Subject: Sealed stepper motor for our filling valves

Hello,

We supply filling valves to a large builder of packaging machines and need a sealed hybrid stepper motor for them, 20,000 a year. The valves are hosed down every shift, so the motor must meet IP65, at up to 40 °C.

It should turn 1.8 degrees a step, give 0.44 N m and hold peaks of 0.5 N m at standstill. Lightly loaded return strokes run at up to 1,200 rpm. Our driver gives 1.68 A a phase from at most 36 V, and the metal plate in front of the flange can take away 12 W. The belt pulls sideways with 28 N, 20 mm in front of the flange, and the shaft end may be pushed in with 10 N.

The mounting is NEMA 17: M3 holes on a 31 mm square, a 22 mm pilot 2 mm high, and a plain 5 mm shaft standing out 24 mm. Our screws reach 4 mm into the motor. It sits in a 43 mm square channel, open on one side, with 65 mm free behind the plate, cable included. On the open side, rigid cable fittings must end within 50 mm of the shaft's axis. The valve head moves, so please stay under 500 g.

We use a four-core cable, 6 mm across. Its length changes with each order, so it has to go on last, to motors that are otherwise closed and in stock.

Our customer reopens prices every year. We need to start at €24 a motor without cable, and every later saving counts.

You build small motors, so you know your own limits. As we understand them, you can't mould plastic much thinner than 0.6 mm, and your line has no time for shimming or matching parts.

Kind regards,
Purchasing, valve division

The designer's answer:

**What the valve asks of a 42 mm motor**

The hard targets are 0.5 N m in a 43 mm channel, and IP65 without losing iron to a housing. Three load cases size the rest:

- **Side load.** The bearing centres lie 8.1 and 41.1 mm behind the flange. The front bearing takes 28 × 61.1 / 33 = 52 N and the rear one 28 × 28.1 / 33 = 24 N.
- **Push.** 10 N must not lift the rotor off its front stop.
- **Heat.** Both phases stand energised at 1.68 A.

**Sealing the iron instead of boxing it**

| Choice | Taken | Alternative | Why it loses |
|---|---|---|---|
| Enclosure | Stack is the housing, with a 0.2 mm epoxy coat | 1 mm sleeve round the stack | In 43 mm it leaves at most 41 mm of iron; the yoke falls from 2.1 to 1.7 mm |
| Stack length | 30 mm | 20 or 40 mm | 20 mm has 13 mm of rotor teeth instead of 23, so about 0.29 N m; 40 mm makes the body 66.4 mm long |
| Cable exit | Sideways | Out of the back | A 15 mm gland and a 6 mm cable laid flat leave 44 mm; bearing and spring reach 46.6 mm |
| Cable entry | Gland | M12 plug connector | A plug about 45 mm long on the 27 mm block ends near 72 mm, over the 50 mm limit |
| Centring of the caps | Spigots in the stator's bore | Tie screws in their holes | 3 mm screws in 3.4 mm holes can shift 0.2 mm; the air gap is 0.06 mm |

The body is 8.8 + 0.8 + 30 + 0.8 + 16 = 56.4 mm long. The rear cap's 16 mm come from the gland: its 14 mm sealing seat leaves 1 mm at each end.

**Torque from 67 ampere-turns a pole**

Fifty rotor teeth and two phases give 200 steps a turn. The stator has eight poles of six teeth. Six tooth tips of 0.59 mm make 3.5 mm, so the pole is 3.4 mm wide, and the 2.1 mm yoke carries half its flux each way.

Two rotor cores of 11.5 mm, half a tooth apart, hold an axially magnetised neodymium ring between them. Holding 0.5 N m means a mean shear of 0.5 / (2π × 0.01294² × 0.023) = 21 kPa in the gap. I estimate 0.51 N m hot, which a sample has to confirm.

Each coil has 40 turns of 0.425 mm wire. A phase has 160 turns of about 83 mm, so 0.0175 × 13.3 / 0.142 = 1.64 ohms. Two phases lose 9.3 W cold. At an estimated winding temperature of 92 °C that becomes about 12 W.

**Keeping 0.06 mm open**

Each cap's spigot and bearing seat are turned in one chucking. Worst offsets are 0.0165 mm for the spigot in the bore, 0.010 mm between spigot and seat, and 0.0095 mm for the bearing in its seat: 0.036 mm in all. Magnetic pull, shaft bending and warmth use nearly all the rest. I estimate 0.0015 mm left with everything at its limit, so spigots, seats, bores and rotors are gauged on every piece.

The 5 mm shaft sees 28 × 28.1 / 12.2 = 64 MPa in bending at the front bearing. The notch of the press fit may double that, still well under the fatigue strength of stainless 303, about 240 MPa. A magnetic steel shaft would lead flux from core to core past the gap; austenitic 303 hardly does. The 625 bearings have a dynamic rating of about 1.1 kN against 52 N.

A wave spring behind the rear bearing gives 8.3 × (5.4 − 3) = 20 N, twice the push. A stack 0.25 mm off changes that by 2 N, so no shims are needed. If pushed harder, the shaft meets ribs in the rear cap after 0.5 mm.

**Five ways in for water**

- **Shaft:** an FKM seal, sunk in the pilot, with its sprung lip facing outward so that a jet presses it on.
- **Cap joints:** silicone gaskets. The bead is squeezed from 1.6 to 1.2 mm, and four metal lands set that squeeze.
- **Laminations:** the epoxy coat.
- **Screws:** they run inside the gaskets, so bonded seals lie under the heads and sealant fills the threads. M3 × 45 screws from the rear end 4.7 mm behind the flange and leave that depth to the customer's screws.
- **Cable:** the gland grips the jacket and squeezes an O-ring on the block.

**A cable that goes on last**

A ring board on the rear insulator carries a four-way socket that faces the gland's port. The plug is 7 × 3.3 mm, or 7.7 mm across its diagonal, and passes the 10.5 mm hole. The board stands 1.9 mm clear of the coil heads. To make room for the socket, the rear bearing boss has a flat, so its spigot centres on about 285 degrees of arc.

**Pieces and what their processes ask**

| Piece | Material | Process | Effect on the shape |
|---|---|---|---|
| Front and rear cap | Aluminium A380 | Die-cast, fits machined | Draft of 0.5 to 2.5 degrees, 0.3 mm stock on fits |
| Stator and rotor sheets | M400-50A, 0.5 mm | Stamped, interlocked in the die | Dimples; the last sheet has holes, so the stack ends flat |
| Insulator, 2 | PA6 | Injection-moulded | 0.62 mm liners; one shape for both ends |
| Gasket, 2 | Silicone | Moulded | Skirt and bead in one |
| Shaft | Stainless 303 | Turned, ground, knurled | One bar diameter, no shoulders |
| Rotor spacer, 2 | Aluminium 5052-H32 | Stamped | Flat ring that stays clear of the bearing's outer ring |
| Board | FR4 | Etched, routed | Tracks on one side |

The €24 rules out caps milled from bar: the rear one would start as a 100 g block for a part of about 45 g. The mass limit rules out zinc. The caps weigh about 75 g together in aluminium and would weigh about 183 g in zinc, which takes the motor from 410 to about 518 g.

Magnet, bearings, spring, seals, screws, pins, connector, hot-surface sign, gland and cable are bought.

**Closing it with a dead magnet**

1. Coat the stack, hone its bore, push in the insulators, press in the pins, wind and varnish. Solder on the board.
2. Press each core on the shaft from its own end, with the unmagnetised ring between. Grind the rotor on its journals, then add spacers and bearings.
3. Lay spring and gasket in the rear cap, then lower in stator and rotor. A live magnet would pull the rotor against the bore here.
4. Fit the front cap with its seal and gasket, and tighten the four screws crosswise.
5. Magnetise and test the closed motor, stick the hot-surface sign on the degreased coat, and plug the port for storage.
6. For each order, plug in the cable, tighten the gland and test for leaks.

A damaged cable can be changed in the same way. The motor itself isn't meant to be opened.

**Check against the request**

| Target | Verdict |
|---|---|
| 20,000 a year | Dies and moulds suit it; gauging time is to be tested |
| 0.44 N m, peaks of 0.5 N m | To be tested; estimate 0.51 N m hot, a thin margin |
| 1.8 degrees | Met: 50 teeth × 4 steps |
| 1,200 rpm, light load | To be tested. Back-EMF is 0.5 / (√2 × 1.68) × 126 = 26.5 V of the 36 V, so torque is well below 0.44 N m there |
| 1.68 A, 36 V | Met at standstill: a hot phase needs 1.68 × 1.64 × 1.28 = 3.5 V, and the connector bears 2.5 A |
| 12 W | Missed on the return strokes, to be tested at standstill: about 12 W in hot copper, no margin, iron loss at speed extra. That sum passes 12 W, so the driver has to lower its current on the return strokes; how far, and what torque is left at 1,200 rpm, has to be measured before release, and the customer has to say whether the driver can change its current between strokes |
| 28 N side load | Shaft and bearings meet it; rotor clearance to be tested |
| 10 N push | Met: 20 N preload |
| IP65 at 40 °C | To be tested; case estimated at 81 °C on a metal plate. That can burn a hand, so a 24 mm hot-surface sign of polyurethane film is glued to the stack, on the channel's open side. The jet test has to show that it withstands the hose. The motor's instructions, still to be written, have to carry the same warning, and the valve's manual has to repeat it |
| NEMA 17, 5 × 24 mm shaft | Met: M3 on 31 mm, pilot 21.95 to 22.00 mm and 2 mm high, shaft 4.987 to 4.995 mm, standing out 24 mm |
| Screws 4 mm deep | Met at nominal sizes, 4.7 mm, but missed at the limits: a tie screw 0.5 mm too long in a stack 0.25 mm too short leaves 3.95 mm, so screw lengths are to be checked and tie screws over 45.4 mm kept out |
| 43 mm channel | Met: 42.2 mm, gland block on the open side |
| 65 mm behind the plate | Met: 56.4 mm; the cable leaves sideways, 48.4 mm behind the flange |
| Fittings within 50 mm | Met: 42.1 mm |
| 500 g | About 410 g, to be weighed |
| 6 mm cable, fitted last | Met: the gland takes 3 to 6.5 mm, and the 7.7 mm plug passes the 10.5 mm port |
| Plastic of 0.6 mm, no shimming | Met: liners of 0.62 mm, spring preload. The posts' walls round the pins are 0.58 mm thick, not much under 0.6 mm, and only 0.6 mm high; a mould trial has to show that they fill |
| €24 | Not costed: pieces, machining, gauging and assembly have to be priced before release. Cast caps, one insulator for both ends, one stamping die for each sheet and its end sheet, and stock screws serve it |

The weak spots are my own trades. The small gap buys torque and costs gauging. The 0.62 mm liners take slot room from the copper. On a bracket that takes no heat, the driver has to lower its holding current, and the torque falls with it, so the motor's instructions must allow 1.68 A at hold only on a metal plate that takes away 12 W. The lower current for the return strokes is still open, and the model doesn't have it yet.

design.py (build123d, millimetres) builds the pieces and their assembly, and ends with product, the parts list, where each made piece names the folder of its shop programs. Its other words: bodies: what moves as one, the first standing still; joins: how the copies of a body hold; joints: a tree, each at 0 in the pose drawn; flexible: thin and springy; cables: drawn only; order: each copy with the way it comes from, and how far; show: about six seconds of the product at work; stands: false if it is held, hung or bolted down; mounted: what a wall, door or bench holds; in_place: wound, tied or threaded where it sits; carries: the load of its use; yearly: how many are made in a year; spec: the ratings, loads, sizes and flows of such a product; drives: what moves each axis; tools: tool points with their payload; tolerances: datums, sizes and fits that matter, by piece. Part 1 of 2:

FILE: design.py
"""IP65 two-phase hybrid stepper motor, NEMA 17: 1.8 degrees, 1.68 A, 0.44 N m."""

import math

from build123d import *


# Body
FRAME = 42.2  # NEMA 17 flange
CAP_CORNER_D = 54
STACK_CORNER_D = 50.4
FRONT_L = 8.8
JOINT = 0.8  # gap that each gasket fills
REAR_L = 16
HOLE_PITCH = 31  # NEMA 17 mounting holes
HOLE_CHAMFER_D = 3.4
PILOT_D = 21.98  # NEMA 17 pilot, 22 -0.05
PILOT_LIMITS = [-0.03, 0.02]
PILOT_H = 2
RELIEF_D = 33
RELIEF_DEPTH = 0.5
BLOCK_W = 17
BLOCK_TOP = 27  # from the axis
OUTER_DRAFT = 0.5  # on the caps' sides

# Inside of both caps
INNER_DRAFT = 2.5
BOSS_DRAFT = 1.5
CAST_R = 0.8
STOCK = 0.3  # on faces that are machined
POCKET_AF = 38.4
POCKET_CORNER_R = 1.7
FRONT_WALL = 3.5
REAR_WALL = 1.8
LAND_W = 36.8  # the four lands that seat on the iron
LAND_D = 45.6
CHANNEL_W = 40.9  # outer wall of the channel for the gasket's bead
CHANNEL_D = 50
CHANNEL_DEPTH = 0.4
SPIGOT_IN = 1.5  # how far the bearing boss enters the stator's bore
SPIGOT_L = 1.75  # its root lies clear of the iron, and the turning tool clear of the lands
SPIGOT_PLAY = 0.01
SPIGOT_BAND = 0.01  # plus or minus: 26 h7
SPIGOT_POSITION = 0.02  # zone round the bearing seat's axis, in which the spigot's lies
BOSS_FLAT = 10.3  # from the axis: room for the socket in the rear cap
KEYWAY_PLAY = 0.2  # round the insulator's key
KEYWAY_DEPTH = 4
SHOULDER_D = 13.4  # bore before the front bearing
RIB_W = 1.8  # the cross that seats the spring and stops the shaft
LEAD_IN = 0.3
SCREW_BOSS_D = 11
SCREW_BOSS_H = 9.5
COUNTERBORE_D = 7.8
COUNTERBORE_DEPTH = 7.7
CLEAR_D = 3.4

# Gland port, M12 x 1.5
PORT_D = 12
PORT_PITCH = 1.5
PORT_DEPTH = 11.2
PORT_DRILL_DEPTH = 12
PORT_RING_BORE = 12  # O-ring, squeezed between the gland's hexagon and the seat's floor
PORT_RING_CORD = 1
PORT_SEAT_D = PORT_RING_BORE + 2 * PORT_RING_CORD
PORT_SEAT_DEPTH = 0.75

# Laminations
SHEET = 0.5
STATOR_SHEETS = 60
COAT = 0.2
BORE_D = 26
POLES = 8
POLE_W = 3.4
POLE_TEETH = 6
POLE_TOOTH_PITCH = 7
YOKE_R = 18.8  # from the axis to the back of the slots
SHOE_R = 14.6  # from the axis to the back of the pole shoes
SLOT_MOUTH = 1.7
SLOT_R = 0.3
GROOVE_W = 1
GROOVE_DEPTH = 0.65
DIMPLE_D = 1.5
DIMPLE_GRIP = 0.02  # by which a dimple is wider than the pit that it is pressed into
DIMPLE_H = 0.25
STATOR_DIMPLE_R = 21.6
STATOR_DIMPLE_ANGLE = 11.5  # to each side of a screw
AIR_GAP = 0.06
ROTOR_TEETH = 50
ROTOR_GROOVE_W = 1.05
ROTOR_GROOVE_DEPTH = 0.75
ROTOR_BORE = 5.03  # passes the journals and grips the knurl
ROTOR_DIMPLES = 5
ROTOR_DIMPLE_R = 8.5
INDEX_D = 2  # two holes by which the press tool's dowels clock each core
INDEX_R = 5.5
CORE_SHEETS = 23

# Magnet, and the spacers between cores and bearings
MAGNET_D = 24
MAGNET_BORE = 5.3
MAGNET_T = 2
SPACER_D = 8.2
SPACER_BORE = 5.1
SPACER_T = 1.5

# Shaft
SHAFT_D = 5  # NEMA 17 shaft
OUTPUT_D = 4.995  # h6 on this size keeps within NEMA 17's 5 -0.013
JOURNAL_D = 5.005  # h6 on this size: a light press in the bearings
SHAFT_OUT = 24
SHAFT_CHAMFER = 0.4
KNURL_D = 5.1  # over the crests, which rise from the ground bar
END_GAP = 0.5  # how far the shaft can be pushed in before it meets the rear cap

# Bearings 625 and their preload
BEARING_D = 16
BEARING_W = 5
INNER_RING_D = 8.5
OUTER_RING_BORE = 9.1
BALL_CIRCLE_D = 10.5
BALL_D = 2.8
WAVE_D = 15.6
WAVE_BORE = 12.6
WAVE_T = 0.2
WAVE_TURNS = 5  # between two flat end turns
WAVE_HALVES = 7  # half waves in a turn
WAVE_H = 3  # 5.4 when free, 8.3 N/mm: 20 N and 900 MPa as fitted, 24 N and 1090 MPa with the shaft at its stop

# Shaft seal 5 x 15 x 5
SEAL_D = 15
SEAL_W = 5
SEAL_SUNK = 0.6
SEAL_GRIP = 0.08  # by which its lips and its rim press
DUST_LIP_D = 6
DUST_LIP_H = 0.4

# Gaskets: a skirt fills the joint, and a bead behind it seals
BEAD_H = 1.6  # free; squeezed by a quarter
BEAD_R = 0.4
BEAD_PLAY = 0.1  # to the channel's wall
GASKET_INNER_W = 38.3
GASKET_INNER_D = 47.5

# Insulators
LINER = 0.62  # the thinnest wall that the mould fills
LINER_PLAY = 0.03
LINER_L = 14.7
SADDLE = 0.8
SADDLE_W = 10
SADDLE_ROUND = 0.5
PLASTIC_DRAFT = 0.5
RIM_AF = 37.8
RIM_H = 4
RIM_CORNER_R = 1.5
FLANGE_BORE = 27.5
FLANGE_R = 14.5  # from the axis to the back of the flanges
POST_R = 18.7  # a post in each corner leads the wire from coil to coil
POST_D = 1.9
POST_RIB_W = 2.1
PIN_POST_H = 0.6  # every second post is low and takes a terminal pin
BOARD_POST_H = 1.8  # the others carry the board
KEY_W = 1.6  # clocks the cap
KEY_R = 20
KEY_H = 2.5
KEY_OFFSET = 4.6  # beside a screw

# Winding
TURNS = 40
WIRE_D = 0.425  # 0.46 over the enamel: the turns fill 64% of a coil's section
COIL_BUILD = 3.4  # in the slots
HEAD_BUILD = 3.1  # over the saddles
NEEDLE_LANE = 1.2  # stays free between two coils
PIN_D = 0.8
PIN_GRIP = 0.08
PIN_IN = 2.5
PIN_L = 5.7

# Board, with a surface-mount socket that faces the gland's port
BOARD_AF = 37.2
BOARD_BORE = 28
BOARD_FLAT = 11.3  # from the axis, under the socket
BOARD_CORNER_R = 1
BOARD_T = 1
PIN_HOLE_D = 1.1
WAYS = 4
WAY_PITCH = 1.5
CONTACT_D = 0.5
SOCKET_R = 18.5  # from the axis to its mouth
SOCKET_W = 7.5
SOCKET_L = 4.9
SOCKET_H = 3.3
SOCKET_WALL = 0.5
SOCKET_DEPTH = 3.6
SOCKET_TAIL = 1.3
PLUG_PLAY = 0.05
PLUG_HEAD = 1.5
PLUG_KEY_W = 1.2

# Tie screws DIN 7985 M3 x 45 on bonded seals
SCREW_D = 3
SCREW_PITCH = 0.5
SCREW_L = 45
SCREW_HEAD_D = 6
SCREW_HEAD_H = 2.4
SCREW_SEAL_D = 7.5
SCREW_SEAL_WEB = 4.7
SCREW_SEAL_BORE = 3.6
SCREW_SEAL_T = 1
SCREW_SEAL_LIP = 0.15

# Cable gland, a low type; heights from the block
GLAND_AF = 14
GLAND_CORNER_D = 15.2
GLAND_HEX_H = 2.7
GLAND_NECK_D = 11.7
GLAND_NECK_TOP = 11.5
GLAND_THREAD_L = 6
GLAND_BORE = 7
GLAND_POCKET_D = 9.6
GLAND_SEAL_D = 8
GLAND_UNDERCUT_D = 9.7
GLAND_UNDERCUT_L = 1.2
NUT_D = 13.4
NUT_FOOT = 6.5
NUT_HEX_FOOT = 8.2
NUT_TOP = 15.1
NUT_ROUND = 2
NUT_WALL = 1
CABLE_D = 6
CABLE_OUT = 7.5
JACKET_END = 4
CORE_D = 1.1
CORE_SPREAD = 0.7

# Hot-surface sign, on the side of the stack that faces out of the channel
SIGN_SIDE = 24
SIGN_CORNER_R = 1.5
SIGN_T = 0.2

# Places along the axis, from the flange
AXIS_Z = FRAME / 2
STACK_L = STATOR_SHEETS * SHEET
STACK_FRONT = FRONT_L + JOINT
STACK_REAR = STACK_FRONT + STACK_L
BODY_L = STACK_REAR + JOINT + REAR_L
CORE_L = CORE_SHEETS * SHEET
ROTOR_L = 2 * CORE_L + MAGNET_T
ROTOR_FRONT = STACK_FRONT + (STACK_L - ROTOR_L) / 2
CORE_FRONTS = (ROTOR_FRONT, ROTOR_FRONT + CORE_L + MAGNET_T)
FRONT_BEARING = ROTOR_FRONT - SPACER_T - BEARING_W
REAR_BEARING = ROTOR_FRONT + ROTOR_L + SPACER_T
REAR_SHOULDER = REAR_BEARING + BEARING_W + WAVE_H
SHAFT_END = REAR_SHOULDER - END_GAP
PIN_FOOT = STACK_REAR + RIM_H + PIN_POST_H - PIN_IN
BOARD_Y = STACK_REAR + RIM_H + BOARD_POST_H
SOCKET_Y = BOARD_Y + BOARD_T + SOCKET_H / 2
GLAND_Y = BODY_L - REAR_L / 2
SCREW_SEAT = BODY_L - COUNTERBORE_DEPTH
SEAL_FACE = SEAL_SUNK - PILOT_H

ROTOR_D = BORE_D - 2 * AIR_GAP
SPIGOT_D = BORE_D - SPIGOT_PLAY
HALF_POLE = 180 / POLES
HALF_TOOTH = 180 / ROTOR_TEETH
POLE_ANGLES = [2 * HALF_POLE * k for k in range(POLES)]
GROOVE_ANGLES = [pole + (k - POLE_TEETH / 2) * POLE_TOOTH_PITCH for pole in POLE_ANGLES for k in range(1, POLE_TEETH)]
SCREWS = [(x * HOLE_PITCH / 2, y * HOLE_PITCH / 2) for x, y in ((1, 1), (-1, 1), (-1, -1), (1, -1))]
UP = (Align.CENTER, Align.CENTER, Align.MIN)
DOWN = (Align.CENTER, Align.CENTER, Align.MAX)


def turned(point, angle):
    c, s = math.cos(math.radians(angle)), math.sin(math.radians(angle))
    return point[0] * c - point[1] * s, point[0] * s + point[1] * c


def lean(height, angle):
    return height * math.tan(math.radians(angle))


ROOM_INSET = LINER_PLAY + LINER - lean(RIM_H, PLASTIC_DRAFT)  # of the winding rooms from the iron, at the rim
COIL_PLAY = LINER_PLAY + LINER + lean(LINER_L, PLASTIC_DRAFT)  # of the coils from the iron
STATOR_DIMPLES = [turned((STATOR_DIMPLE_R, 0), 45 + 90 * k + side * STATOR_DIMPLE_ANGLE) for k in range(4) for side in (-1, 1)]
CORE_DIMPLES = [turned((ROTOR_DIMPLE_R, 0), 360 / ROTOR_DIMPLES * k) for k in range(ROTOR_DIMPLES)]
INDEX_HOLES = [(0, side * INDEX_R) for side in (-1, 1)]
PIN_ANGLES = [angle + HALF_POLE for angle in POLE_ANGLES[::2]]
PINS = [turned((POST_R, 0), angle) for angle in PIN_ANGLES]
BOARD_POSTS = [turned((POST_R, 0), angle - 2 * HALF_POLE) for angle in PIN_ANGLES]
WAY_XS = [(k - (WAYS - 1) / 2) * WAY_PITCH for k in range(WAYS)]


def frame_outline(width, corner_d):
    """A square whose corners lie on a circle."""
    with BuildSketch(mode=Mode.PRIVATE) as outline:
        Rectangle(width, width)
        Circle(corner_d / 2, mode=Mode.INTERSECT)
    return outline.sketch


def octagon(across_flats):
    with BuildSketch(mode=Mode.PRIVATE) as outline:
        RegularPolygon(across_flats / 2, POLES, major_radius=False, rotation=HALF_POLE)
    return outline.sketch


def slot_corners(inset=0.0):
    """A winding slot that lies along x, inset from the iron."""
    cos, sin = math.cos(math.radians(HALF_POLE)), math.sin(math.radians(HALF_POLE))
    side, back = POLE_W / 2 + inset, YOKE_R - inset
    half = [turned(((SHOE_R + inset - side * sin) / cos, side), -HALF_POLE), turned((back, side), -HALF_POLE)]
    return half + [(back / cos, 0)] + [(x, -y) for x, y in reversed(half)]


def with_mouth(corners, inner_r):
    """The slot with its mouth, which runs in to inner_r."""
    shoe, half = corners[0][0], SLOT_MOUTH / 2
    return [(inner_r, -half), (shoe, -half), *corners, (shoe, half), (inner_r, half)]


def revolved(points):
    """A ring or disc from its half section, (radius, height)."""
    with BuildPart(mode=Mode.PRIVATE) as ring:
        with BuildSketch(Plane.XZ):
            Polygon(*points, align=None)
        revolve(axis=Axis.Z)
    return ring.part


def flat_ring(outer_d, bore, thickness):
    with BuildPart() as ring:
        with BuildSketch():
            Circle(outer_d / 2)
            Circle(bore / 2, mode=Mode.SUBTRACT)
        extrude(amount=thickness)
    return ring.part


def key_outline(play, side):
    """The insulator's key, beside an upper screw; a cap faces it, and so has its keyway on the other side."""
    with BuildSketch(mode=Mode.PRIVATE) as outline:
        with Locations(Rotation(0, 0, 90 - side * 45) * Location((KEY_R + play, side * KEY_OFFSET))):
            Rectangle(KEY_R - YOKE_R + LINER / 2 + 4 * play, KEY_W + 2 * play, align=(Align.MAX, Align.CENTER))
    return outline.sketch


def cap_room(length, wall, rear):
    """The room for the coil heads, round the bearing boss."""
    top = length + JOINT + SPIGOT_IN + STOCK
    with BuildPart(mode=Mode.PRIVATE) as boss:
        with Locations((0, 0, wall)):
            Cone(SPIGOT_D / 2 + STOCK + lean(top - wall, BOSS_DRAFT), SPIGOT_D / 2 + STOCK, top - wall, rotation=(0, 0, 90), align=UP)
        if rear:
            split(bisect_by=Plane((0, BOSS_FLAT, top), z_dir=(0, -1, -lean(1, BOSS_DRAFT))))
    with BuildPart(mode=Mode.PRIVATE) as room:
        with BuildSketch(Plane.XY.offset(top)) as mouth:
            add(octagon(POCKET_AF + 2 * lean(top - length, INNER_DRAFT)))
            fillet(mouth.vertices(), POCKET_CORNER_R)
        extrude(amount=wall - top, taper=INNER_DRAFT)
        add(boss.part, mode=Mode.SUBTRACT)
        if rear:
            with Locations(*[(x, y, wall) for x, y in SCREWS]):
                Cone(SCREW_BOSS_D / 2 + lean(SCREW_BOSS_H - wall, INNER_DRAFT), SCREW_BOSS_D / 2, SCREW_BOSS_H - wall, align=UP, mode=Mode.SUBTRACT)
        fillet(room.faces().sort_by(Axis.Z)[0].edges(), CAST_R)
        if rear:
            fillet(room.edges().filter_by(GeomType.LINE).filter_by_position(Axis.Z, SCREW_BOSS_H - 0.01, SCREW_BOSS_H + 0.01).filter_by(Plane.XY), CAST_R)
        with BuildSketch(Plane.XY.offset(length + JOINT + STOCK)):
            add(key_outline(KEYWAY_PLAY, -1))
        extrude(amount=-KEYWAY_DEPTH, taper=BOSS_DRAFT)
    return room.part


def boss_core(top, wall, shoulder, rear):
    """The cored bore of a bearing boss: stepped in the front cap, over a cross of ribs in the rear one."""
    seat_r, step = BEARING_D / 2 - STOCK, shoulder + STOCK
    step_r = seat_r - lean(top - step, INNER_DRAFT)
    with BuildPart(mode=Mode.PRIVATE) as core:
        if rear:
            with Locations((0, 0, wall)):
                Cone(seat_r - lean(top - wall, INNER_DRAFT), step_r, step - wall, align=UP)
            for angle in (0, 90):
                with BuildSketch(Plane.XY.offset(wall)):
                    Rectangle(SPIGOT_D, RIB_W + 2 * lean(step - wall, INNER_DRAFT), rotation=angle)
                extrude(amount=step - wall, taper=INNER_DRAFT, mode=Mode.SUBTRACT)
            fillet(core.edges().filter_by_position(Axis.Z, wall - 1, step - 1), CAST_R)
            add(revolved([(0, step), (step_r, step), (seat_r, top), (0, top)]))
        else:
            floor = SEAL_FACE + SEAL_W - STOCK
            add(revolved([(0, floor), (SHOULDER_D / 2 - lean(step - floor, INNER_DRAFT), floor), (SHOULDER_D / 2, step), (step_r, step), (seat_r, top), (0, top)]))
    return core.part


def cap_casting(length, wall, shoulder, rear):
    """What both caps share as cast: z = 0 is the outer face, and the stack lies toward +z."""
    parting, land = length + STOCK, length + JOINT + STOCK
    top, face = land + SPIGOT_IN, 0 if rear else -STOCK
    with BuildPart(mode=Mode.PRIVATE) as casting:
        with BuildSketch(Plane.XY.offset(parting)):
            add(frame_outline(FRAME, CAP_CORNER_D))
            if rear:
                Rectangle(BLOCK_W, BLOCK_TOP + STOCK, align=(Align.CENTER, Align.MIN))
        extrude(amount=face - parting, taper=OUTER_DRAFT)
        with BuildSketch(Plane.XY.offset(parting)):
            add(frame_outline(LAND_W + 2 * STOCK, LAND_D + 2 * STOCK))
        extrude(amount=JOINT, taper=INNER_DRAFT)
        Cylinder(POCKET_AF / 2 - 2, top, align=UP)
        add(cap_room(length, wall, rear), mode=Mode.SUBTRACT)
        add(boss_core(top, wall, shoulder, rear), mode=Mode.SUBTRACT)
    return casting.part


def joint_cuts(length, shoulder):
    """What is machined off a cap's inner side: joint face, gasket channel, lands, spigot and bearing seat."""
    land = length + JOINT
    top, seat_r, spigot_r, far = land + SPIGOT_IN, BEARING_D / 2, SPIGOT_D / 2, FRAME
    with BuildPart(mode=Mode.PRIVATE) as cuts:
        with BuildSketch(Plane.XY.offset(length)):
            Circle(far)
            add(frame_outline(LAND_W, LAND_D), mode=Mode.SUBTRACT)
        extrude(amount=JOINT)
        with BuildSketch(Plane.XY.offset(length)):
            add(frame_outline(CHANNEL_W, CHANNEL_D))
            add(frame_outline(LAND_W, LAND_D), mode=Mode.SUBTRACT)
        extrude(amount=-CHANNEL_DEPTH)
        add(revolved([(0, shoulder), (seat_r, shoulder), (seat_r, top - LEAD_IN), (seat_r + LEAD_IN, top), (spigot_r - LEAD_IN, top), (spigot_r, top - LEAD_IN),
                      (spigot_r, top - SPIGOT_L), (spigot_r + 2, top - SPIGOT_L), (spigot_r + 2, land), (far, land), (far, top + 1), (0, top + 1)]))
    return cuts.part


def front_casting():
    seal_r, web = SEAL_D / 2 - STOCK, SEAL_FACE + SEAL_W - STOCK
    with BuildPart() as casting:
        add(cap_casting(FRONT_L, FRONT_WALL, FRONT_BEARING, rear=False))
        with Locations((0, 0, -PILOT_H)):
            Cone(PILOT_D / 2 + STOCK, PILOT_D / 2 + STOCK + lean(PILOT_H, INNER_DRAFT), PILOT_H, align=UP)
            Cone(seal_r, seal_r - lean(web + PILOT_H, INNER_DRAFT), web + PILOT_H, align=UP, mode=Mode.SUBTRACT)
    return casting.part


def rear_casting():
    core_r, depth = COUNTERBORE_D / 2 - STOCK, COUNTERBORE_DEPTH - STOCK
    with BuildPart() as casting:
        add(cap_casting(REAR_L, REAR_WALL, BODY_L - REAR_SHOULDER, rear=True))
        with Locations(*SCREWS):
            Cone(core_r, core_r - lean(depth, INNER_DRAFT), depth, align=UP, mode=Mode.SUBTRACT)
        fillet(casting.edges(Select.LAST).group_by(Axis.Z)[-1], CAST_R)
    return casting.part


def make_front_cap():
    seal_r, pilot_r, relief_r, web = SEAL_D / 2, PILOT_D / 2, RELIEF_D / 2, SEAL_FACE + SEAL_W
    with BuildPart() as cap:
        add(front_casting())
        add(joint_cuts(FRONT_L, FRONT_BEARING), mode=Mode.SUBTRACT)
        # flange face, relief, pilot and seal bore
        add(revolved([(FRAME, 0), (relief_r, 0), (relief_r - RELIEF_DEPTH, RELIEF_DEPTH), (pilot_r, RELIEF_DEPTH), (pilot_r, LEAD_IN - PILOT_H), (pilot_r - LEAD_IN, -PILOT_H),
                      (seal_r + SEAL_SUNK, -PILOT_H), (seal_r, SEAL_FACE), (seal_r, web), (0, web), (0, -2 * PILOT_H), (FRAME, -2 * PILOT_H)]), mode=Mode.SUBTRACT)
        with Locations(*SCREWS):
            Hole(SCREW_D / 2)
            Cone(HOLE_CHAMFER_D / 2, 0, HOLE_CHAMFER_D / 2, align=UP, mode=Mode.SUBTRACT)
    return cap.part


def make_rear_cap():
    with BuildPart() as cap:
        add(rear_casting())
        add(joint_cuts(REAR_L, BODY_L - REAR_SHOULDER), mode=Mode.SUBTRACT)
        with Locations(*SCREWS):
            Hole(CLEAR_D / 2)
            Cylinder(COUNTERBORE_D / 2, COUNTERBORE_DEPTH, align=UP, mode=Mode.SUBTRACT)
        with Locations(Plane((0, BLOCK_TOP, REAR_L / 2), x_dir=(1, 0, 0), z_dir=(0, 1, 0))):
            Box(FRAME, FRAME, 2 * STOCK, align=UP, mode=Mode.SUBTRACT)
            for d, depth in ((PORT_SEAT_D, PORT_SEAT_DEPTH), (PORT_D, PORT_DEPTH), (PORT_D - PORT_PITCH, PORT_DRILL_DEPTH)):
                Cylinder(d / 2, depth, align=DOWN, mode=Mode.SUBTRACT)
    return cap.part


def lamination(outline, dimples, end):
    """A sheet with half-sheared dimples that enter the next one; the end sheet has holes for them."""
    with BuildPart() as sheet:
        extrude(outline, amount=SHEET)
        with Locations(*dimples):
            if end:
                Hole(DIMPLE_D / 2)
            else:
                Cylinder((DIMPLE_D + DIMPLE_GRIP) / 2, SHEET + DIMPLE_H, align=UP)
                Cylinder(DIMPLE_D / 2, DIMPLE_H, align=UP, mode=Mode.SUBTRACT)
    return sheet.part


def stator_outline():
    with BuildSketch() as slot:
        Polygon(*with_mouth(slot_corners(), BORE_D / 2 - 1), align=None)
        fillet(slot.vertices().filter_by(lambda corner: abs(corner.Y) > SLOT_MOUTH), SLOT_R)
    with BuildSketch() as outline:
        add(frame_outline(FRAME - 2 * COAT, STACK_CORNER_D - 2 * COAT))
        Circle(BORE_D / 2, mode=Mode.SUBTRACT)
        with PolarLocations(0, POLES, start_angle=HALF_POLE):
            add(slot.sketch, mode=Mode.SUBTRACT)
        with Locations(*[Location(turned((BORE_D / 2, 0), angle), angle) for angle in GROOVE_ANGLES]):
            SlotOverall(2 * GROOVE_DEPTH, GROOVE_W, mode=Mode.SUBTRACT)
        with Locations(*SCREWS):
            Circle(CLEAR_D / 2, mode=Mode.SUBTRACT)
    return outline.sketch


def rotor_outline():
    with BuildSketch() as outline:
        Circle(ROTOR_D / 2)
        with PolarLocations(ROTOR_D / 2, ROTOR_TEETH):
            SlotOverall(2 * ROTOR_GROOVE_DEPTH, ROTOR_GROOVE_W, mode=Mode.SUBTRACT)
        Circle(ROTOR_BORE / 2, mode=Mode.SUBTRACT)
        with Locations(*INDEX_HOLES):
            Circle(INDEX_D / 2, mode=Mode.SUBTRACT)
    return outline.sketch


def make_stator_lamination():
    return lamination(stator_outline(), STATOR_DIMPLES, end=False)


def make_stator_end_lamination():
    return lamination(stator_outline(), STATOR_DIMPLES, end=True)


def make_rotor_lamination():
    return lamination(rotor_outline(), CORE_DIMPLES, end=False)


def make_rotor_end_lamination():
    return lamination(rotor_outline(), CORE_DIMPLES, end=True)


def make_stack_coat():
    with BuildPart() as coat:
        with BuildSketch():
            add(frame_outline(FRAME, STACK_CORNER_D))
            add(frame_outline(FRAME - 2 * COAT, STACK_CORNER_D - 2 * COAT), mode=Mode.SUBTRACT)
        extrude(amount=STACK_L)
    return coat.part


def make_gasket():
    """z = 0 lies on the end of the stack, and the cap toward +z; the bead is drawn free."""
    with BuildPart() as gasket:
        with BuildSketch(Plane.XY.offset((JOINT + CHANNEL_DEPTH) / 2)) as bead:
            add(frame_outline(CHANNEL_W - 2 * BEAD_PLAY, CHANNEL_D - 2 * BEAD_PLAY))
            add(frame_outline(GASKET_INNER_W, GASKET_INNER_D), mode=Mode.SUBTRACT)
            fillet(bead.vertices(), POCKET_CORNER_R)
        extrude(amount=BEAD_H / 2, both=True)
        fillet(gasket.edges().group_by(Axis.Z)[0] + gasket.edges().group_by(Axis.Z)[-1], BEAD_R)
        with BuildSketch():
            add(frame_outline(FRAME, STACK_CORNER_D))
            add(frame_outline(CHANNEL_W - 2 * BEAD_R - 2 * BEAD_PLAY, CHANNEL_D - 2 * BEAD_R - 2 * BEAD_PLAY), mode=Mode.SUBTRACT)
        extrude(amount=JOINT)
    return gasket.part


def slot_prisms(points, top, rib=False):
    """One drafted prism in each slot, from top down to the liners' ends, rounded beside the poles; a rib in its outer corner carries a post."""
    with BuildPart(mode=Mode.PRIVATE) as prism:
        with BuildSketch(Plane.XY.offset(top)):
            Polygon(*points, align=None)
            if rib:
                with Locations((POST_R + POST_RIB_W, 0)):
                    SlotCenterToCenter(2 * POST_RIB_W, POST_RIB_W, mode=Mode.SUBTRACT)
        extrude(amount=-top - LINER_L, taper=PLASTIC_DRAFT)
        across = prism.edges().filter_by(lambda edge: edge.length > LINER_L).sort_by(Axis.Y)
        fillet(across[:2] + across[-2:], SLOT_R)
    with BuildPart(mode=Mode.PRIVATE) as prisms:
        with PolarLocations(0, POLES, start_angle=HALF_POLE):
            add(prism.part)
    return prisms.part


def winding_rooms():
    return slot_prisms(with_mouth(slot_corners(ROOM_INSET), BORE_D / 2), RIM_H, rib=True)


def head_room():
    """The room for one coil's head, between rim and flange, over a saddle that is rounded for the wire."""
    back = YOKE_R - ROOM_INSET
    with BuildPart(mode=Mode.PRIVATE) as room:
        with BuildSketch(Plane.XY.offset(RIM_H)):
            with Locations(((FLANGE_R + back) / 2, 0)):
                Rectangle(back - FLANGE_R, SADDLE_W)
        extrude(amount=SADDLE - SADDLE_ROUND - RIM_H, taper=PLASTIC_DRAFT)
        with BuildSketch(Plane.YZ):
            RectangleRounded(POLE_W + 2 * COIL_PLAY, 2 * SADDLE, SADDLE_ROUND)
        extrude(amount=YOKE_R, mode=Mode.SUBTRACT)
    return room.part


def make_insulator():
    """z = 0 lies on the end of the stack; the slot liners point to -z."""
    room = head_room()
    with BuildPart() as insulator:
        with BuildSketch() as rim:
            add(octagon(RIM_AF))
            fillet(rim.vertices(), RIM_CORNER_R)
        extrude(amount=RIM_H, taper=PLASTIC_DRAFT)
        extrude(key_outline(0, 1), amount=KEY_H, taper=PLASTIC_DRAFT)
        Cone(FLANGE_BORE / 2, FLANGE_BORE / 2 + lean(RIM_H, PLASTIC_DRAFT), RIM_H, align=UP, mode=Mode.SUBTRACT)
        add(slot_prisms(slot_corners(LINER_PLAY), 0))
        with PolarLocations(0, POLES):
            add(room, mode=Mode.SUBTRACT)
        add(winding_rooms(), mode=Mode.SUBTRACT)
        for places, height in ((PINS, PIN_POST_H), (BOARD_POSTS, BOARD_POST_H)):
            with Locations(*[(x, y, RIM_H) for x, y in places]):
                Cone(POST_D / 2, POST_D / 2 - lean(height, 2 * PLASTIC_DRAFT), height, align=UP)
        with Locations(*[(x, y, RIM_H + PIN_POST_H) for x, y in PINS]):
            Hole((PIN_D - PIN_GRIP) / 2, PIN_IN)
    return insulator.part


def make_terminal_pin():
    with BuildPart() as pin:
        Cylinder(PIN_D / 2, PIN_L, align=UP)
        chamfer(pin.edges().filter_by(GeomType.CIRCLE), PIN_D / 4)
    return pin.part


def make_coil():
    """The turns round the pole that lies on +x; z = 0 is the stack's front. They are one solid"""
    window_w, window_l, back = POLE_W + 2 * COIL_PLAY, STACK_L + 2 * SADDLE, YOKE_R - COIL_PLAY
    root, shoe = turned(slot_corners(COIL_PLAY)[0], HALF_POLE), turned((SHOE_R + COIL_PLAY, 0), HALF_POLE)
    with BuildPart() as coil:
        with BuildSketch(Plane.YZ.offset(back)):
            with Locations((0, STACK_L / 2)):
                RectangleRounded(window_w + 2 * COIL_BUILD, window_l + 2 * HEAD_BUILD, HEAD_BUILD + WIRE_D)
                RectangleRounded(window_w, window_l, WIRE_D, mode=Mode.SUBTRACT)
        extrude(amount=FLANGE_R + 2 * LINER_PLAY - back)
        # in the slots the turns follow the back of the shoe
        with BuildSketch(Plane.XY.offset(-SADDLE)):
            Polygon((shoe[0], -shoe[1]), (root[0], -root[1]), root, shoe, align=None)
        extrude(amount=window_l, mode=Mode.SUBTRACT)
        with Locations((0, 0, STACK_L / 2)):
            for side in (-1, 1):
                Box(FRAME, NEEDLE_LANE, 2 * STACK_L, rotation=(0, 0, side * HALF_POLE), mode=Mode.SUBTRACT)
    return coil.part


def board_outline():
    with BuildSketch() as bore:
        Circle(BOARD_BORE / 2)
        split(bisect_by=Plane.XZ.offset(-BOARD_FLAT))
        fillet(bore.vertices().group_by(Axis.Y)[-1], BOARD_CORNER_R)
    with BuildSketch() as outline:
        add(octagon(BOARD_AF))
        fillet(outline.vertices(), BOARD_CORNER_R)
        add(bore.sketch, mode=Mode.SUBTRACT)
    return outline.sketch


def make_board():
    outline = board_outline()
    with BuildPart() as board:
        extrude(outline, amount=BOARD_T)
        with Locations(*PINS):
            Hole(PIN_HOLE_D / 2)
    return board.part


def plug_nose(play):
    """The socket's mouth less play, with the key that lets the plug in one way round only."""
    with BuildSketch(mode=Mode.PRIVATE) as outline:
        Rectangle(SOCKET_W - 2 * SOCKET_WALL - 2 * play, SOCKET_H - 2 * SOCKET_WALL - 2 * play)
        Rectangle(PLUG_KEY_W - 2 * play, SOCKET_H / 2, align=(Align.CENTER, Align.MIN))
    return outline.sketch


def make_socket():
    """z = 0 is its mouth; the board lies toward -y."""
    with BuildPart() as socket:
        Box(SOCKET_W, SOCKET_H, SOCKET_L, align=DOWN)
        extrude(plug_nose(0), amount=-SOCKET_DEPTH, mode=Mode.SUBTRACT)
        with Locations(*[(x, 0, -SOCKET_DEPTH) for x in WAY_XS]):
            Cylinder(CONTACT_D / 2, SOCKET_DEPTH - 1, align=UP)
        with Locations(*[(x, -SOCKET_H / 2, -SOCKET_L) for x in WAY_XS]):
            Box(CONTACT_D, CONTACT_D, SOCKET_TAIL, align=(Align.CENTER, Align.MIN, Align.MAX))
    return socket.part


def make_plug():
    """z = 0 lies on the socket's mouth."""
    with BuildPart() as plug:
        Box(SOCKET_W - SOCKET_WALL, SOCKET_H, PLUG_HEAD, align=UP)
        extrude(plug_nose(PLUG_PLAY), amount=PLUG_PLAY - SOCKET_DEPTH)
        chamfer(plug.edges().group_by(Axis.Z)[0], LEAD_IN / 2)
        with Locations(*[(x, 0, 0) for x in WAY_XS]):
            Cylinder((CONTACT_D - PLUG_PLAY) / 2, SOCKET_DEPTH, align=DOWN, mode=Mode.SUBTRACT)
    return plug.part


def make_shaft():
    """z = 0 lies in the flange's face. A ground bar with a straight knurl under each core."""
    output, journal, knurl = OUTPUT_D / 2, JOURNAL_D / 2, KNURL_D / 2
    bands = [point for y in CORE_FRONTS for point in ((journal, y), (knurl, y + SHEET / 2), (knurl, y + CORE_L - SHEET / 2), (journal, y + CORE_L))]
    with BuildPart() as shaft:
        with BuildSketch(Plane.XZ):
            Polygon((0, -SHAFT_OUT), (output - SHAFT_CHAMFER, -SHAFT_OUT), (output, SHAFT_CHAMFER - SHAFT_OUT), (output, FRONT_BEARING - LEAD_IN), (journal, FRONT_BEARING),
                    *bands, (journal, SHAFT_END - SHAFT_CHAMFER), (journal - SHAFT_CHAMFER, SHAFT_END), (0, SHAFT_END), align=None)
        revolve(axis=Axis.Z)
    return shaft.part


def make_magnet():
    return flat_ring(MAGNET_D, MAGNET_BORE, MAGNET_T)


def make_rotor_spacer():
    return flat_ring(SPACER_D, SPACER_BORE, SPACER_T)


def make_bearing_inner_ring():
    with BuildPart() as ring:
        add(flat_ring(INNER_RING_D, SHAFT_D, BEARING_W))
        with Locations((0, 0, BEARING_W / 2)):
            Torus(BALL_CIRCLE_D / 2, BALL_D / 2 + 0.01, mode=Mode.SUBTRACT)
    return ring.part


def make_bearing_outer_ring():
    with BuildPart() as ring:
        add(flat_ring(BEARING_D, OUTER_RING_BORE, BEARING_W))
        chamfer(ring.edges().filter_by(GeomType.CIRCLE).group_by(SortBy.RADIUS)[-1], LEAD_IN)
        with Locations((0, 0, BEARING_W / 2)):
            Torus(BALL_CIRCLE_D / 2, BALL_D / 2)  # the row of balls
    return ring.part


def make_wave_spring():
    """Flat wire, coiled crest to crest between two flat turns; drawn at its fitted height."""
    layer, steps = WAVE_T + 0.01, 4
    rise = (WAVE_H - WAVE_T - layer) / WAVE_TURNS
    waves = [layer + k // WAVE_HALVES * rise + k % 2 * (rise - layer) for k in range(WAVE_TURNS * WAVE_HALVES)]
    levels = [0] * WAVE_HALVES + waves + [WAVE_H - WAVE_T] * WAVE_HALVES
    heights = [low + (high - low) * math.sin(math.pi / 2 * k / steps) ** 2 for low, high in zip(levels, levels[1:]) for k in range(steps)]
    rims = [Edge.make_spline([(*turned((d / 2, 0), 360 * k / steps / WAVE_HALVES), z) for k, z in enumerate(heights)], parameters=list(range(len(heights)))) for d in (WAVE_BORE, WAVE_D)]
    with BuildPart() as spring:
        extrude(Face.make_surface_from_curves(*rims), amount=WAVE_T, dir=(0, 0, 1))
    return spring.part


def make_shaft_seal():
    """z = 0 is the outer face, a cover with a wiper. The sprung lip behind it points outward, so water and the suction of a cooling motor press it on."""
    r, outer, dust = SHAFT_D / 2 - SEAL_GRIP, SEAL_D / 2 + SEAL_GRIP, DUST_LIP_D / 2
    with BuildPart() as seal:
        with BuildSketch(Plane.XZ):
            Polygon((r, -DUST_LIP_H), (dust - 0.2, -DUST_LIP_H), (dust, 0), (outer, 0), (outer, SEAL_W - LEAD_IN), (outer - LEAD_IN, SEAL_W), (r + 0.7, SEAL_W), (r + 0.7, 3.8),
                    (r, 2.1), (r, 1.8), (r + 0.8, 1.1), (r + 1.6, 1.1), (r + 1.3, 3.2), (r + 1.5, 4), (outer - 1.3, 4), (outer - 1.3, 0.7), (r + 0.5, 0.7), (r, 0), align=None)
            with Locations((r + 1.7, 2.1)):
                Circle(0.4)  # garter spring
        revolve(axis=Axis.Z)
    return seal.part


def make_tie_screw():
    with BuildPart() as screw:
        Cylinder(SCREW_HEAD_D / 2, SCREW_HEAD_H, align=UP)
        fillet(screw.edges().sort_by(Axis.Z)[-1], SCREW_HEAD_H / 2)
        Cylinder(SCREW_D / 2, SCREW_L, align=DOWN)
        chamfer(screw.edges().sort_by(Axis.Z)[0], LEAD_IN)
        with BuildSketch(Plane.XY.offset(SCREW_HEAD_H)):
            Rectangle(SCREW_D, 0.7)
            Rectangle(0.7, SCREW_D)
        extrude(amount=-SCREW_HEAD_H / 2, mode=Mode.SUBTRACT)
    return screw.part


def make_screw_seal_ring():
    return flat_ring(SCREW_SEAL_D, SCREW_SEAL_WEB, SCREW_SEAL_T)


def make_screw_seal_lip():
    r, web, t, lip = SCREW_SEAL_BORE / 2, SCREW_SEAL_WEB / 2, SCREW_SEAL_T, SCREW_SEAL_LIP
    with BuildPart() as seal:
        with BuildSketch(Plane.XZ):
            Polygon((r, 0.3 * t), (r + 0.2, -lip), (r + 0.4, -lip), (web, 0), (web, t), (r + 0.4, t + lip), (r + 0.2, t + lip), (r, 0.7 * t), align=None)
        revolve(axis=Axis.Z)
    return seal.part


def gland_hexagon():
    with BuildSketch(mode=Mode.PRIVATE) as outline:
        RegularPolygon(GLAND_AF / 2, 6, major_radius=False)
        Circle(GLAND_CORNER_D / 2, mode=Mode.INTERSECT)
    return outline.sketch


def make_gland_body():
    """z = 0 seats on the block."""
    r, groove, neck, bore, pocket = PORT_D / 2, GLAND_UNDERCUT_D / 2, GLAND_NECK_D / 2, GLAND_BORE / 2, GLAND_POCKET_D / 2
    with BuildPart() as body:
        with BuildSketch():
            add(gland_hexagon())
            Circle(neck, mode=Mode.SUBTRACT)
        extrude(amount=GLAND_HEX_H)
        add(revolved([(bore, -GLAND_THREAD_L), (r - 0.7, -GLAND_THREAD_L), (r, 0.7 - GLAND_THREAD_L), (r, -GLAND_UNDERCUT_L), (groove, -GLAND_UNDERCUT_L), (groove, 0),
                      (neck, 0), (neck, GLAND_NECK_TOP), (pocket, GLAND_NECK_TOP), (pocket, GLAND_HEX_H), (bore, GLAND_HEX_H)]))
    return body.part


def make_gland_o_ring():
    with BuildPart() as ring:
        Torus((PORT_RING_BORE + PORT_RING_CORD) / 2, PORT_RING_CORD / 2)
    return ring.part


def make_gland_insert():
    bore, pocket, seal, top = GLAND_BORE / 2, GLAND_POCKET_D / 2, GLAND_SEAL_D / 2, NUT_TOP - NUT_WALL
    with BuildPart() as insert:
        add(revolved([(bore, GLAND_HEX_H), (pocket, GLAND_HEX_H), (pocket, top - 1), (seal + 0.3, top), (seal, top), (seal, NUT_FOOT), (bore, NUT_FOOT)]))
    return insert.part


def make_gland_seal():
    """Drawn as the nut squeezes it into the cable's jacket."""
    grip, seal, top = CABLE_D / 2 - 0.15, GLAND_SEAL_D / 2, NUT_TOP - NUT_WALL
    with BuildPart() as sleeve:
        add(revolved([(CABLE_D / 2, NUT_FOOT), (seal, NUT_FOOT), (seal, top), (grip, top), (grip, NUT_HEX_FOOT)]))
    return sleeve.part


def make_gland_nut():
    neck, pocket, seal, mouth, top = GLAND_NECK_D / 2, GLAND_POCKET_D / 2, GLAND_SEAL_D / 2, CABLE_D / 2 + 0.1, NUT_TOP - NUT_WALL
    with BuildPart() as nut:
        with Locations((0, 0, NUT_FOOT)):
            Cylinder(NUT_D / 2, NUT_TOP - NUT_FOOT, align=UP)
        fillet(nut.edges().sort_by(Axis.Z)[-1], NUT_ROUND)
        with BuildSketch(Plane.XY.offset(NUT_HEX_FOOT)):
            add(gland_hexagon())
        extrude(amount=GLAND_HEX_H)
        add(revolved([(0, NUT_FOOT), (neck, NUT_FOOT), (neck, GLAND_NECK_TOP + 0.5), (pocket, top - 1), (seal + 0.3, top), (mouth, top), (mouth, NUT_TOP), (0, NUT_TOP)]), mode=Mode.SUBTRACT)
    return nut.part


def make_cable():
    """The jacketed length; z = 0 lies in the block's top."""
    with BuildPart() as cable:
        with BuildSketch(Plane.XY.offset(JACKET_END)):
            Circle(CABLE_D / 2)
        extrude(amount=NUT_TOP + CABLE_OUT - JACKET_END)
    return cable.part


def make_hot_surface_sign():
    """A triangle of film; z = 0 lies on the stack's coat."""
    with BuildPart() as sign:
        with BuildSketch() as outline:
            RegularPolygon(SIGN_SIDE / math.sqrt(3), 3, rotation=90)
            fillet(outline.vertices(), SIGN_CORNER_R)
        extrude(amount=SIGN_T)
    return sign.part


def rearward(y, turn=0, at=(0, 0)):
    """A place on the axis, y behind the flange, with the piece's z to the rear and its y up."""
    return Location(Plane((0, y, AXIS_Z), x_dir=(-1, 0, 0), z_dir=(0, 1, 0))) * Location(at, turn)


def forward(y):
    return Location(Plane((0, y, AXIS_Z), x_dir=(1, 0, 0), z_dir=(0, -1, 0)))

# the north and the south core stand half a tooth apart
CORES = list(zip(CORE_FRONTS, (0, HALF_TOOTH)))
ON_BLOCK = Location((0, GLAND_Y, AXIS_Z + BLOCK_TOP))
AT_SOCKET = Location((0, SOCKET_Y, AXIS_Z + SOCKET_R))
ON_STACK = Location((0, STACK_FRONT + STACK_L / 2, AXIS_Z + FRAME / 2))

if __name__ == "__main__":
    stator_lamination, rotor_lamination, rotor_end_lamination = make_stator_lamination(), make_rotor_lamination(), make_rotor_end_lamination()
    insulator, terminal_pin, coil, gasket, rotor_spacer = make_insulator(), make_terminal_pin(), make_coil(), make_gasket(), make_rotor_spacer()
    inner_ring, outer_ring = make_bearing_inner_ring(), make_bearing_outer_ring()
    tie_screw, screw_seal_ring, screw_seal_lip = make_tie_screw(), make_screw_seal_ring(), make_screw_seal_lip()
    assembly = Compound(children=[
        rearward(0) * make_front_cap(),  # Front cap-1
        forward(BODY_L) * make_rear_cap(),  # Rear cap-1
        *[rearward(STACK_FRONT + k * SHEET) * stator_lamination for k in range(STATOR_SHEETS - 1)],  # Stator lamination
        rearward(STACK_REAR - SHEET) * make_stator_end_lamination(),  # Stator end lamination-1
        rearward(STACK_FRONT) * make_stack_coat(),  # Stack coat-1
        *[place * insulator for place in (forward(STACK_FRONT), rearward(STACK_REAR))],  # Insulator
        *[rearward(STACK_FRONT, angle) * coil for angle in POLE_ANGLES],  # Coil
        *[rearward(PIN_FOOT, at=at) * terminal_pin for at in PINS],  # Terminal pin
        rearward(BOARD_Y) * make_board(),  # Board-1
        AT_SOCKET * make_socket(),  # Socket-1
        AT_SOCKET * make_plug(),  # Plug-1
        *[place * gasket for place in (forward(STACK_FRONT), rearward(STACK_REAR))],  # Gasket
        rearward(0) * make_shaft(),  # Shaft-1
        *[rearward(y + k * SHEET, turn) * rotor_lamination for y, turn in CORES for k in range(CORE_SHEETS - 1)],  # Rotor lamination
        *[rearward(y + CORE_L - SHEET, turn) * rotor_end_lamination for y, turn in CORES],  # Rotor end lamination
        rearward(ROTOR_FRONT + CORE_L) * make_magnet(),  # Magnet-1
        *[rearward(y) * rotor_spacer for y in (ROTOR_FRONT - SPACER_T, ROTOR_FRONT + ROTOR_L)],  # Rotor spacer
        *[rearward(y) * inner_ring for y in (FRONT_BEARING, REAR_BEARING)],  # Bearing inner ring
        *[rearward(y) * outer_ring for y in (FRONT_BEARING, REAR_BEARING)],  # Bearing outer ring
        rearward(REAR_BEARING + BEARING_W) * make_wave_spring(),  # Wave spring-1
        rearward(SEAL_FACE) * make_shaft_seal(),  # Shaft seal-1
        *[rearward(SCREW_SEAT, at=at) * screw_seal_ring for at in SCREWS],  # Screw seal ring
        *[rearward(SCREW_SEAT, at=at) * screw_seal_lip for at in SCREWS],  # Screw seal lip
        *[rearward(SCREW_SEAT + SCREW_SEAL_T, at=at) * tie_screw for at in SCREWS],  # Tie screw
        ON_BLOCK * make_gland_body(),  # Gland body-1
        ON_BLOCK * Location((0, 0, -PORT_SEAT_DEPTH / 2)) * make_gland_o_ring(),  # Gland O-ring-1
        ON_BLOCK * make_gland_insert(),  # Gland insert-1
        ON_BLOCK * make_gland_seal(),  # Gland seal-1
        ON_BLOCK * make_gland_nut(),  # Gland nut-1
        ON_BLOCK * make_cable(),  # Cable-1
        ON_STACK * make_hot_surface_sign(),  # Hot-surface sign-1
    ])


def copies(name, count):
    return [f"{name}-{k + 1}" for k in range(count)]


def one_by_one(names, way, travel):
    return [{"put": [name], "from": way, "travel": travel} for name in names]


def core(way, finish):
    """One core of the cable, from the jacket straight down into the plug."""
    x, y = math.copysign(CORE_SPREAD, WAY_XS[way]), GLAND_Y + (CORE_SPREAD if way % 2 else -CORE_SPREAD)
    ends = ([x, y, AXIS_Z + BLOCK_TOP + JACKET_END], [WAY_XS[way], SOCKET_Y, AXIS_Z + SOCKET_R + PLUG_HEAD])
    return {"d": CORE_D, "finish": finish, "through": [["housing", end, [0, 0, -1]] for end in ends]}


def wire(spots, rear):
    """Winding wire through spots (angle, radial, sideways, height over the stack's end)."""
    points = []
    for angle, radial, sideways, height in spots:
        x, up = turned((radial, sideways), angle)
        points.append(Vector(-x, STACK_REAR + height if rear else STACK_FRONT - height, AXIS_Z + up))
    ways = [(after - before).normalized() for before, after in zip(points[:1] + points, points[1:] + points[-1:])]
    return {"d": WIRE_D, "finish": "copper", "through": [["housing", list(point), list(way)] for point, way in zip(points, ways)]}


def phase_wires(first_pin, onward, rear):
    """The wire of one phase outside its coils: from a pin, behind the posts from coil to coil, and to the next pin.
    Every second coil is entered from its far side, and so is wound the other way round."""
    head, on_rim, wrap = SADDLE + HEAD_BUILD, RIM_H + WIRE_D / 2, RIM_H + (PIN_POST_H + BOARD_POST_H) / 2
    behind = POST_R + (POST_D + WIRE_D) / 2
    poles = [first_pin + onward * (HALF_POLE + 90 * k) for k in range(POLES // 2)]
    senses = [onward * (-1) ** k for k in range(len(poles))]
    starts = [(pole, YOKE_R - COIL_PLAY - 2 * WIRE_D, -sense * POLE_W / 2, head) for pole, sense in zip(poles, senses)]
    finishes = [(pole, FLANGE_R + 4 * WIRE_D, sense * POLE_W / 2, head) for pole, sense in zip(poles, senses)]
    posts = [[(pole + onward * k * HALF_POLE, behind, 0, on_rim) for k in (1, 3)] for pole in poles]
    pins = [(pole - onward * HALF_POLE, POST_R, onward * PIN_D / 2, wrap) for pole in (poles[0], poles[-1])]
    links = [wire([finish, *pair, start], rear) for finish, pair, start in zip(finishes, posts, starts[1:])]
    return [wire([pins[0], starts[0]], True), *links, wire([finishes[-1], pins[1]], True)]


def cap_tolerances(length, *others):
    """A cap seats on its lands and is centred by its spigot, which is turned in one chucking with the bearing seat."""
    land, (x, y) = length + JOINT, SCREWS[-1]
    on_land, in_seat, in_hole = [x, y + SCREW_D, land], [0, -BEARING_D / 2, length - SPIGOT_IN], [x + SCREW_D / 2, y, length - SPIGOT_IN]
    spigot = {"at": [0, -SPIGOT_D / 2, land + SPIGOT_IN / 2], "size": [-SPIGOT_BAND, SPIGOT_BAND], "position": SPIGOT_POSITION}
    return {"datums": [on_land, in_seat, in_hole], "features": [{"at": in_seat, "size": "H6", "ra": 0.8}, spigot, *others]}


def tip_tolerance(diameter, angle, fit):
    """The fit of a stack's tooth tips, as honed or ground; one tooth lies at angle."""
    return {"features": [{"at": [*turned((diameter / 2, 0), angle), SHEET / 2], "size": fit}]}


FROM_FRONT, FROM_REAR, FROM_ABOVE = [0, -1, 0], [0, 1, 0], [0, 0, 1]
STATOR_STACK = copies("Stator lamination", STATOR_SHEETS - 1) + ["Stator end lamination-1"]
CORE_STACKS = [copies("Rotor lamination", len(CORES) * (CORE_SHEETS - 1))[k * (CORE_SHEETS - 1):][: CORE_SHEETS - 1] + [f"Rotor end lamination-{k + 1}"] for k in range(len(CORES))]
COILS = copies("Coil", POLES)
TERMINALS = copies("Terminal pin", len(PINS))
GLAND = "brass cable gland M12 x 1.5, low type, cable 3 to 6.5 mm, IP68"
CONNECTOR = "4 ways at 1.5 mm, polarised, friction lock, 250 V 2.5 A, 105 C (Pico-SPOX type)"
SCREW_SEAL = "bonded seal M3, 3.6 x 7.5 x 1, nitrile"
IRON = "electrical steel M400-50A"

product = {
    "name": "IP65 hybrid stepper motor, NEMA 17",
    "yearly": 20000,
    "pieces": {
        "Front cap": {"folder": "front_cap", "material": "aluminium A380", "finish": "aluminium",
                      "threads": [{"male": False, "d": SCREW_D, "pitch": SCREW_PITCH, "from": [x, y, 0], "to": [x, y, STACK_FRONT]} for x, y in SCREWS]},
        "Rear cap": {"folder": "rear_cap", "material": "aluminium A380", "finish": "black paint"},
        "Stator lamination": {"folder": "stator_lamination", "material": IRON, "finish": "steel"},
        "Stator end lamination": {"folder": "stator_end_lamination", "material": IRON, "finish": "steel"},
        "Rotor lamination": {"folder": "rotor_lamination", "material": IRON, "finish": "steel"},
        "Rotor end lamination": {"folder": "rotor_end_lamination", "material": IRON, "finish": "steel"},
        "Rotor spacer": {"folder": "rotor_spacer", "material": "aluminium 5052-H32", "finish": "aluminium"},
        "Shaft": {"folder": "shaft", "material": "stainless steel 303", "finish": "stainless steel"},
        "Insulator": {"folder": "insulator", "material": "PA6", "finish": "white plastic"},
        "Gasket": {"folder": "gasket", "material": "silicone", "finish": "#ececec rubber"},
        "Board": {"folder": "board", "material": "FR4", "finish": "green"},
        # the coat and the coils are bought as resin and wire, and formed on the stator
        "Stack coat": {"bought": "epoxy sealing resin, black, textured, applied 0.2 mm thick", "material": "epoxy", "finish": "#161616 plastic", "grams": 1.3},
        "Coil": {"bought": f"enamelled copper winding wire {WIRE_D} mm, solderable, class F 155 C, {TURNS} turns, 0.41 ohm, 1.68 A", "material": "copper", "finish": "copper", "grams": 4.3},
        "Terminal pin": {"bought": f"knurled coil former pin {PIN_D} x {PIN_L}, tinned brass", "material": "brass", "finish": "tin", "grams": 0.024},
        "Socket": {"bought": f"wire-to-board header, surface mount, side entry, {CONNECTOR}", "material": "PA6-GF30", "finish": "#e8e2cf plastic", "grams": 0.15},
        "Plug": {"bought": f"crimp plug with contacts for 0.25 mm2, {CONNECTOR}", "material": "PA6", "finish": "#e8e2cf plastic", "grams": 0.12},
        "Magnet": {"bought": f"ring magnet {MAGNET_D} x {MAGNET_BORE} x {MAGNET_T}, neodymium N38SH, 150 C, to be magnetised along", "material": "neodymium magnet", "finish": "nickel", "grams": 6.5},
        "Bearing inner ring": {"bought": "BEARING 625"},
        "Bearing outer ring": {"bought": "BEARING 625"},
        "Wave spring": {"bought": "crest-to-crest wave spring with flat ends for a 16 mm bore, 15.6 x 12.6 x 0.2, 5.4 free, 20 N at 3 mm", "material": "stainless spring steel 301", "finish": "stainless steel", "grams": 0.73, "flexible": True},
        "Shaft seal": {"bought": "enclosed rotary shaft seal 5 x 15 x 5 with cover and wiper, fkm, stainless spring, light lip, grease-filled", "material": "rubber FKM", "finish": "#303030 rubber", "grams": 1.5},
        "Tie screw": {"bought": f"cross-recessed pan head screw DIN 7985 M{SCREW_D} x {SCREW_L}, A2, with thread sealant", "material": "stainless steel 304", "finish": "stainless steel", "grams": 2.4,
                      "threads": [{"male": True, "d": SCREW_D, "pitch": SCREW_PITCH, "from": [0, 0, 0], "to": [0, 0, -SCREW_L]}]},
        "Screw seal ring": {"bought": SCREW_SEAL, "material": "stainless steel 304", "finish": "stainless steel", "grams": 0.2},
        "Screw seal lip": {"bought": SCREW_SEAL, "material": "rubber NBR", "finish": "black rubber", "grams": 0.01},
        "Gland body": {"bought": GLAND, "material": "brass", "finish": "nickel-plated", "grams": 7,
                       "threads": [{"male": True, "d": PORT_D, "pitch": PORT_PITCH, "from": [0, 0, -GLAND_UNDERCUT_L], "to": [0, 0, -GLAND_THREAD_L]}]},
        "Gland O-ring": {"bought": f"ORING {PORT_RING_BORE}x{PORT_RING_CORD}", "material": "rubber NBR", "finish": "black rubber"},
        "Gland insert": {"bought": GLAND, "material": "PA6", "finish": "white plastic", "grams": 0.3},
        "Gland seal": {"bought": GLAND, "material": "rubber NBR", "finish": "black rubber", "grams": 0.2},
        "Gland nut": {"bought": GLAND, "material": "brass", "finish": "nickel-plated", "grams": 3.5},
        "Cable": {"bought": "motor cable 4 x 0.25 mm2, polyurethane jacket 6 mm, 300 V 4 A, 105 C", "material": "TPU", "finish": "#2c35a8 plastic", "grams": 0.9},
        "Hot-surface sign": {"bought": f"self-adhesive warning sign ISO 7010 W017, hot surface, triangle {SIGN_SIDE} mm, polyurethane film {SIGN_T} mm, acrylic adhesive for textured coats, 100 C", "material": "TPU", "finish": "#f5c400 plastic", "grams": 0.06},
    },
    # these sizes keep the rotor clear of the bore against the magnet's pull and the side load, and are gauged on every cap, stator and rotor
    "tolerances": {"Front cap": cap_tolerances(FRONT_L, {"at": [0, -PILOT_D / 2, -PILOT_H / 2], "size": PILOT_LIMITS}), "Rear cap": cap_tolerances(REAR_L),
                   **{sheet: tip_tolerance(BORE_D, POLE_TOOTH_PITCH / 2, "H6") for sheet in ("Stator lamination", "Stator end lamination")},
                   **{sheet: tip_tolerance(ROTOR_D, HALF_TOOTH, "h6") for sheet in ("Rotor lamination", "Rotor end lamination")},
                   # the output end, like the pilot, keeps to the NEMA 17 limits; it is also the track of the seal's lips
                   "Shaft": {"features": [{"at": [0, -OUTPUT_D / 2, 0], "size": "h6", "ra": 0.4}]}},
    "bodies": {"housing": ["Front cap-1"], "rotor": ["Shaft-1", *CORE_STACKS[0], "Magnet-1", *CORE_STACKS[1], *copies("Rotor spacer", 2), *copies("Bearing inner ring", 2)]},
    "joins": [
        # the die clinches each sheet to the one before by its dimples
        *[[a, b, "crimp"] for stack in (STATOR_STACK, *CORE_STACKS) for a, b in zip(stack, stack[1:])],
        *[["Stack coat-1", sheet, "glue"] for sheet in STATOR_STACK],
        # the wound stator is impregnated with varnish
        ["Insulator-1", STATOR_STACK[0], "glue"], ["Insulator-2", STATOR_STACK[-1], "glue"],
        # each coil is wound tight over both saddles
        *[[coil, insulator, "tie"] for coil in COILS for insulator in copies("Insulator", 2)],
        *[[pin, "Insulator-2", "press"] for pin in TERMINALS],
        *[[part, "Board-1", "solder"] for part in (*TERMINALS, "Socket-1")],
        ["Plug-1", "Socket-1", "press"],
        *[[sheet, "Shaft-1", "press"] for stack in CORE_STACKS for sheet in stack],
        ["Magnet-1", CORE_STACKS[0][-1], "glue"], ["Magnet-1", CORE_STACKS[1][0], "glue"],
        *[[ring, "Shaft-1", "press"] for ring in copies("Bearing inner ring", 2)],
        ["Shaft seal-1", "Front cap-1", "press"],
        ["Cable-1", "Gland seal-1", "clamp"],
        ["Hot-surface sign-1", "Stack coat-1", "glue"],
        # thread sealant locks the tie screws and shuts the mounting holes behind them; it lets go to a screwdriver
        *[[screw, "Front cap-1", "glue"] for screw in copies("Tie screw", 4)],
    ],
    "joints": [{"name": "shaft", "type": "hinge", "on": "housing", "moves": "rotor", "at": [0, 0, AXIS_Z], "axis": FROM_FRONT}],
    # Direct drive, 200 steps a turn, to 1,200 rpm; 67 ampere-turns a pole in both phases hold 0.52 N m cold and 0.51 N m hot.
    "drives": [{"joint": "shaft", "by": [STATOR_STACK[STATOR_SHEETS // 4], CORE_STACKS[0][CORE_SHEETS // 2 - 1]], "rated": 0.44, "peak": 0.5, "speed": 7200, "brake": False}],
    # the payload is the rated side load on the shaft, 28 N
    "tools": [{"on": "Shaft-1", "at": [0, -20, AXIS_Z], "payload_kg": 2.8}],
    # Supply: an external bipolar chopper driver on 24 to 36 V, 1.68 A a phase; it has the fuse, and its enable input stops the motor.
    # Phase A: black core, plug, socket, board, pin 2, coils 3, 1, 7 and 5 in one run of wire (1.65 ohm), pin 3, board, socket, plug, green core.
    # Phase B: red core, plug, socket, board, pin 1, coils 2, 4, 6 and 8 in one run of wire (1.65 ohm), pin 4, board, socket, plug, blue core.
    # Phase A crosses from coil to coil on the rear insulator, phase B on the front one. Each end is wrapped twice round its pin and soldered.
    # There is no brake, encoder or sensor. The winding loses 9.3 W cold and 12 W hot, through the iron and the flange, which is bolted to metal:
    # at 40 C ambient the case then reaches 81 C and the winding 92 C.
    "cables": [*[core(way, finish) for way, finish in enumerate(("blue plastic", "red plastic", "black plastic", "green plastic"))],
               *phase_wires(PIN_ANGLES[1], -1, rear=True), *phase_wires(PIN_ANGLES[0], 1, rear=False)],
    "order": [
        {"group": "board", "steps": [{"put": ["Board-1"]}, {"put": ["Socket-1"], "from": FROM_REAR, "travel": 5}]},
        # the stack leaves the die whole; it is coated outside, and its bore is honed in one pass and given a film against rust
        {"group": "stator", "steps": [
            {"put": [STATOR_STACK[0]]}, *one_by_one(STATOR_STACK[1:], FROM_REAR, 3),
            {"put": ["Stack coat-1"], "in_place": "poured"},
            {"put": ["Insulator-1"], "from": FROM_FRONT, "travel": 20},
            {"put": ["Insulator-2"], "from": FROM_REAR, "travel": 20},
            {"put": TERMINALS, "from": FROM_REAR, "travel": 5},
            {"put": COILS, "in_place": "wound"},
            {"put": ["@board"], "from": FROM_REAR, "travel": 6}]},
        *[{"group": f"{end} core", "steps": [{"put": [stack[0]]}, *one_by_one(stack[1:], FROM_REAR, 3)]} for end, stack in zip(("front", "rear"), CORE_STACKS)],
